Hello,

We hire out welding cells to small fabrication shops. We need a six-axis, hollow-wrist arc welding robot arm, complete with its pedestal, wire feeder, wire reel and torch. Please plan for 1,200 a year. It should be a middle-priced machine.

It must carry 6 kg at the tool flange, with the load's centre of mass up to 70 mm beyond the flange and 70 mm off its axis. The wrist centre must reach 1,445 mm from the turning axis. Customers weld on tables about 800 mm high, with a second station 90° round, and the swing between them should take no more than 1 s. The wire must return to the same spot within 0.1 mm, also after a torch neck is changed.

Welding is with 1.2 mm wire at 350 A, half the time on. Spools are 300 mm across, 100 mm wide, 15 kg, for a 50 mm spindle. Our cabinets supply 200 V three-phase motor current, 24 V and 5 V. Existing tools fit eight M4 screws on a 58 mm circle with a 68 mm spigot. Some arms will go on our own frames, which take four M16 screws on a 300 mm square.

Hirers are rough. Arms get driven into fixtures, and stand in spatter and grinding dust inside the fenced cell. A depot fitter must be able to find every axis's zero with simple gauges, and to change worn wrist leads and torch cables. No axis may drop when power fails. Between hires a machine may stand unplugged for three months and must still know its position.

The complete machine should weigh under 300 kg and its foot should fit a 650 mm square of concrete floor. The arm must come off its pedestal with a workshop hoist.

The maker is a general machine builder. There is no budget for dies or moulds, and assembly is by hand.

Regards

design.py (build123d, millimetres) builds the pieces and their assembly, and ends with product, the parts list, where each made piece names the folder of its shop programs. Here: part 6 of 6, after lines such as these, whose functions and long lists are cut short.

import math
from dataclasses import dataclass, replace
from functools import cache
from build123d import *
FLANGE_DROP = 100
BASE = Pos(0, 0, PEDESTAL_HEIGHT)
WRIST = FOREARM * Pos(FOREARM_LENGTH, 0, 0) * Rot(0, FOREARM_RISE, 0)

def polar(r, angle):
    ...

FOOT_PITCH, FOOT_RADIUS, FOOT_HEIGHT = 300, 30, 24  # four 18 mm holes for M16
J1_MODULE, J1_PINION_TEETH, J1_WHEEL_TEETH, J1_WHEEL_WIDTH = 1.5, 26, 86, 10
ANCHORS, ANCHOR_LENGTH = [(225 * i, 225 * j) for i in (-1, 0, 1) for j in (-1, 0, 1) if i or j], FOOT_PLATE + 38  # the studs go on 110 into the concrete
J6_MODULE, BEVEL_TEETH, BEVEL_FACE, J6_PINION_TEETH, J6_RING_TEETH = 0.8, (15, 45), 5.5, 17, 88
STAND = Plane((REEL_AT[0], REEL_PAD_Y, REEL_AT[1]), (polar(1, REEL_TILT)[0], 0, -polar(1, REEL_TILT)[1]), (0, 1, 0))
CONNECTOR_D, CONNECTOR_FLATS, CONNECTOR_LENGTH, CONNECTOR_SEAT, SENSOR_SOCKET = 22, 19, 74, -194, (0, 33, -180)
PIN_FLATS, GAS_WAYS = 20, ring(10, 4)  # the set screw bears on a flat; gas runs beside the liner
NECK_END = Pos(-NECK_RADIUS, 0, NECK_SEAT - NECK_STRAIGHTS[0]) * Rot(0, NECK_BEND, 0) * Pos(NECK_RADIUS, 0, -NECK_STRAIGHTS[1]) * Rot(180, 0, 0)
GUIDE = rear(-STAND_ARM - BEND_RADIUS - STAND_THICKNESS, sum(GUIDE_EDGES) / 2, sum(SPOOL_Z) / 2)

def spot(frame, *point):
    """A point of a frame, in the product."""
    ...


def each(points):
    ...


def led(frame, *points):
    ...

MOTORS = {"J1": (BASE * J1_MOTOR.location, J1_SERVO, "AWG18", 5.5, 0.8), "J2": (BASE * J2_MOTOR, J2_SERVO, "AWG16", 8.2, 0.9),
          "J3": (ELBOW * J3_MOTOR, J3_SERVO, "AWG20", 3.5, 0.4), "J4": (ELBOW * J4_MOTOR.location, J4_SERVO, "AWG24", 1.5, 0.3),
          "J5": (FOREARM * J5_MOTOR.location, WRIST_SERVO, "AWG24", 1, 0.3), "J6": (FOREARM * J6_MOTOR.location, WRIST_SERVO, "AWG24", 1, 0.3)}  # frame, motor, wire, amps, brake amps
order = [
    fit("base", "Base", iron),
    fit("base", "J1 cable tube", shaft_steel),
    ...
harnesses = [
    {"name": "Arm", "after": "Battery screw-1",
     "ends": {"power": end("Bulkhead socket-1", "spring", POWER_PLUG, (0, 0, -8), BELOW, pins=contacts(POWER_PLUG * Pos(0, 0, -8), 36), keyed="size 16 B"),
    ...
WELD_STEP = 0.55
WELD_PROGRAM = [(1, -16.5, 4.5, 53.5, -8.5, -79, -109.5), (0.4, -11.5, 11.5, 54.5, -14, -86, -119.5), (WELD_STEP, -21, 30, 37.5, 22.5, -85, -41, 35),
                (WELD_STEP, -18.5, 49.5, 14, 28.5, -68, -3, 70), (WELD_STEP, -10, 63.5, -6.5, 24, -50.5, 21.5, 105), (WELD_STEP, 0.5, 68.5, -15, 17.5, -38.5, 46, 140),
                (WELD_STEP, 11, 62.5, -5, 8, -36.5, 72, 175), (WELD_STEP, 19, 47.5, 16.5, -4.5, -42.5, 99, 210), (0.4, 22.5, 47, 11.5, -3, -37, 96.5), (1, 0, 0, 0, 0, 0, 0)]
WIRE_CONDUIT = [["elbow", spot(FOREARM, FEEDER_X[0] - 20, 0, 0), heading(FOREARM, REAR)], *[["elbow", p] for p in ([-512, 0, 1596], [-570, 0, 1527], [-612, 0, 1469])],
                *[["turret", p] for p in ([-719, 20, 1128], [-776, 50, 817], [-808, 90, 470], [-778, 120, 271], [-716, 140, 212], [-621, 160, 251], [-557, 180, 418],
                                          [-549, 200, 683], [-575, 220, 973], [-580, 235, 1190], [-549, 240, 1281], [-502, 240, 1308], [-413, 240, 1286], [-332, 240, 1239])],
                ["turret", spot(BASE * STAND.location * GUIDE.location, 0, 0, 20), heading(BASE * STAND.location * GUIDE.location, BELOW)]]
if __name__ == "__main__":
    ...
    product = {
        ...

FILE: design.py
        "couples": [
            {"follows": "J1 centre gear", "drive": "J1", "ratio": 32.54, "between": ["J1 centre shaft-1", "J1 reducer case-1"], "unit": True},
            {"follows": "J1 rotor", "drive": "J1 centre gear", "ratio": -J1_WHEEL_TEETH / J1_PINION_TEETH, "between": ["J1 pinion-1", "J1 wheel-1"]},
            {"follows": "J2 rotor", "drive": "J2", "ratio": -118, "between": ["J2 input gear-1", "J2 reducer case-1"], "unit": True},
            {"follows": "J3 rotor", "drive": "J3", "ratio": 125, "between": ["J3 input gear-1", "J3 reducer carrier-1"], "unit": True},
            {"follows": "J4 input", "drive": "J4", "ratio": -50, "between": ["J4 wave generator-1", "J4 reducer output-1"], "unit": True},
            {"follows": "J4 rotor", "drive": "J4 input", "between": ["J4 motor pulley-1", "J4 pulley-1"], "belt": "J4 belt-1"},
            {"follows": "J5 input", "drive": "J5", "ratio": -50, "between": ["J5 wave generator-1", "J5 reducer output-1"], "unit": True},
            {"follows": "J5 rotor", "drive": "J5 input", "between": ["J5 motor pulley-1", "J5 pulley-1"], "belt": "J5 belt-1"},
            {"follows": "J6 upright shaft", "drive": "J6", "ratio": -J6_RING_TEETH / J6_PINION_TEETH, "between": ["J6 pinion-1", "J6 spindle-1"]},
            {"follows": "J6 through shaft", "drive": "J6 upright shaft", "ratio": -BEVEL_TEETH[1] / BEVEL_TEETH[0], "between": ["Bevel pinion-1", "Bevel wheel-1"]},
            {"follows": "J6 rotor", "drive": "J6 through shaft", "between": ["J6 motor pulley-1", "J6 pulley-1"], "belt": "J6 belt-1"}],  # J5 turns this belt too
        # Rated: the motors' 3.2, 5.7, 1.9, 0.48, 0.32 and 0.32 N m times the ratio, less a fifth to a third for losses; peak: within the reducers' limits.
        # J2 is held to its reducer's rating at a mean 60 degrees a second. J4 is (0.48 x 60 / 35 - 0.4 of drag) x 50 x 0.85. Torque falls off above the motors' rated speed.
        "drives": [
            {"joint": "J1", "by": ["J1 motor-1", "J1 rotor-1"], "rated": 260, "peak": 780, "speed": 240, "brake": True},
            {"joint": "J2", "by": ["J2 motor-1", "J2 rotor-1"], "rated": 465, "peak": 1020, "speed": 240, "brake": True},
            {"joint": "J3", "by": ["J3 motor-1", "J3 rotor-1"], "rated": 190, "peak": 570, "speed": 230, "brake": True},
            {"joint": "J4", "by": ["J4 motor-1", "J4 rotor-1"], "rated": 18, "peak": 54, "speed": 430, "brake": True},
            {"joint": "J5", "by": ["J5 motor-1", "J5 rotor-1"], "rated": 14, "peak": 39, "speed": 430, "brake": True},
            {"joint": "J6", "by": ["J6 motor-1", "J6 rotor-1"], "rated": 10, "peak": 30, "speed": 630, "brake": True, "with": "J5"}],
        "tools": [{"on": "Tool flange-1", "at": spot(WRIST, 0, 0, -FLANGE_DROP), "payload_kg": 6}],
        "harnesses": harnesses,
        "cables": [{"d": 12, "finish": "#1f7fd6 plastic", "through": WIRE_CONDUIT},
                   *[{"d": 24, "finish": "black rubber", "through": guard} for guard in (WIRE_CONDUIT[:4], WIRE_CONDUIT[-4:])],
                   {"d": 1.2, "finish": "copper", "through": [["turret", p] for p in led(BASE * STAND.location, (*polar(134.6, 96), GUIDE.origin.Z), GUIDE.offset(-14).origin)]}],
        "order": order,
        "show": [{"move": dict(zip([*MOTORS, "reel"], pose)), "seconds": seconds, "steady": seconds == WELD_STEP} for seconds, *pose in WELD_PROGRAM],
        "stands": False,
        "mounted": ["Pedestal foot-1", *[f"Anchor stud-{k}" for k in each(ANCHORS)]],
        "spec": {"grams": 261000, "mates": [["Base-1", f"holes {FOOT_PITCH}"], ["Tool flange-1", "PCD 58"]],
                 "flows": [{"of": "shielding gas", "bar": 0.3, "in": spot(WRIST, *GAS_WAYS[0], CONNECTOR_SEAT + CONNECTOR_LENGTH - 3), "out": spot(WRIST * NECK_END, 6, 0, 86), "bore": 2}]}}
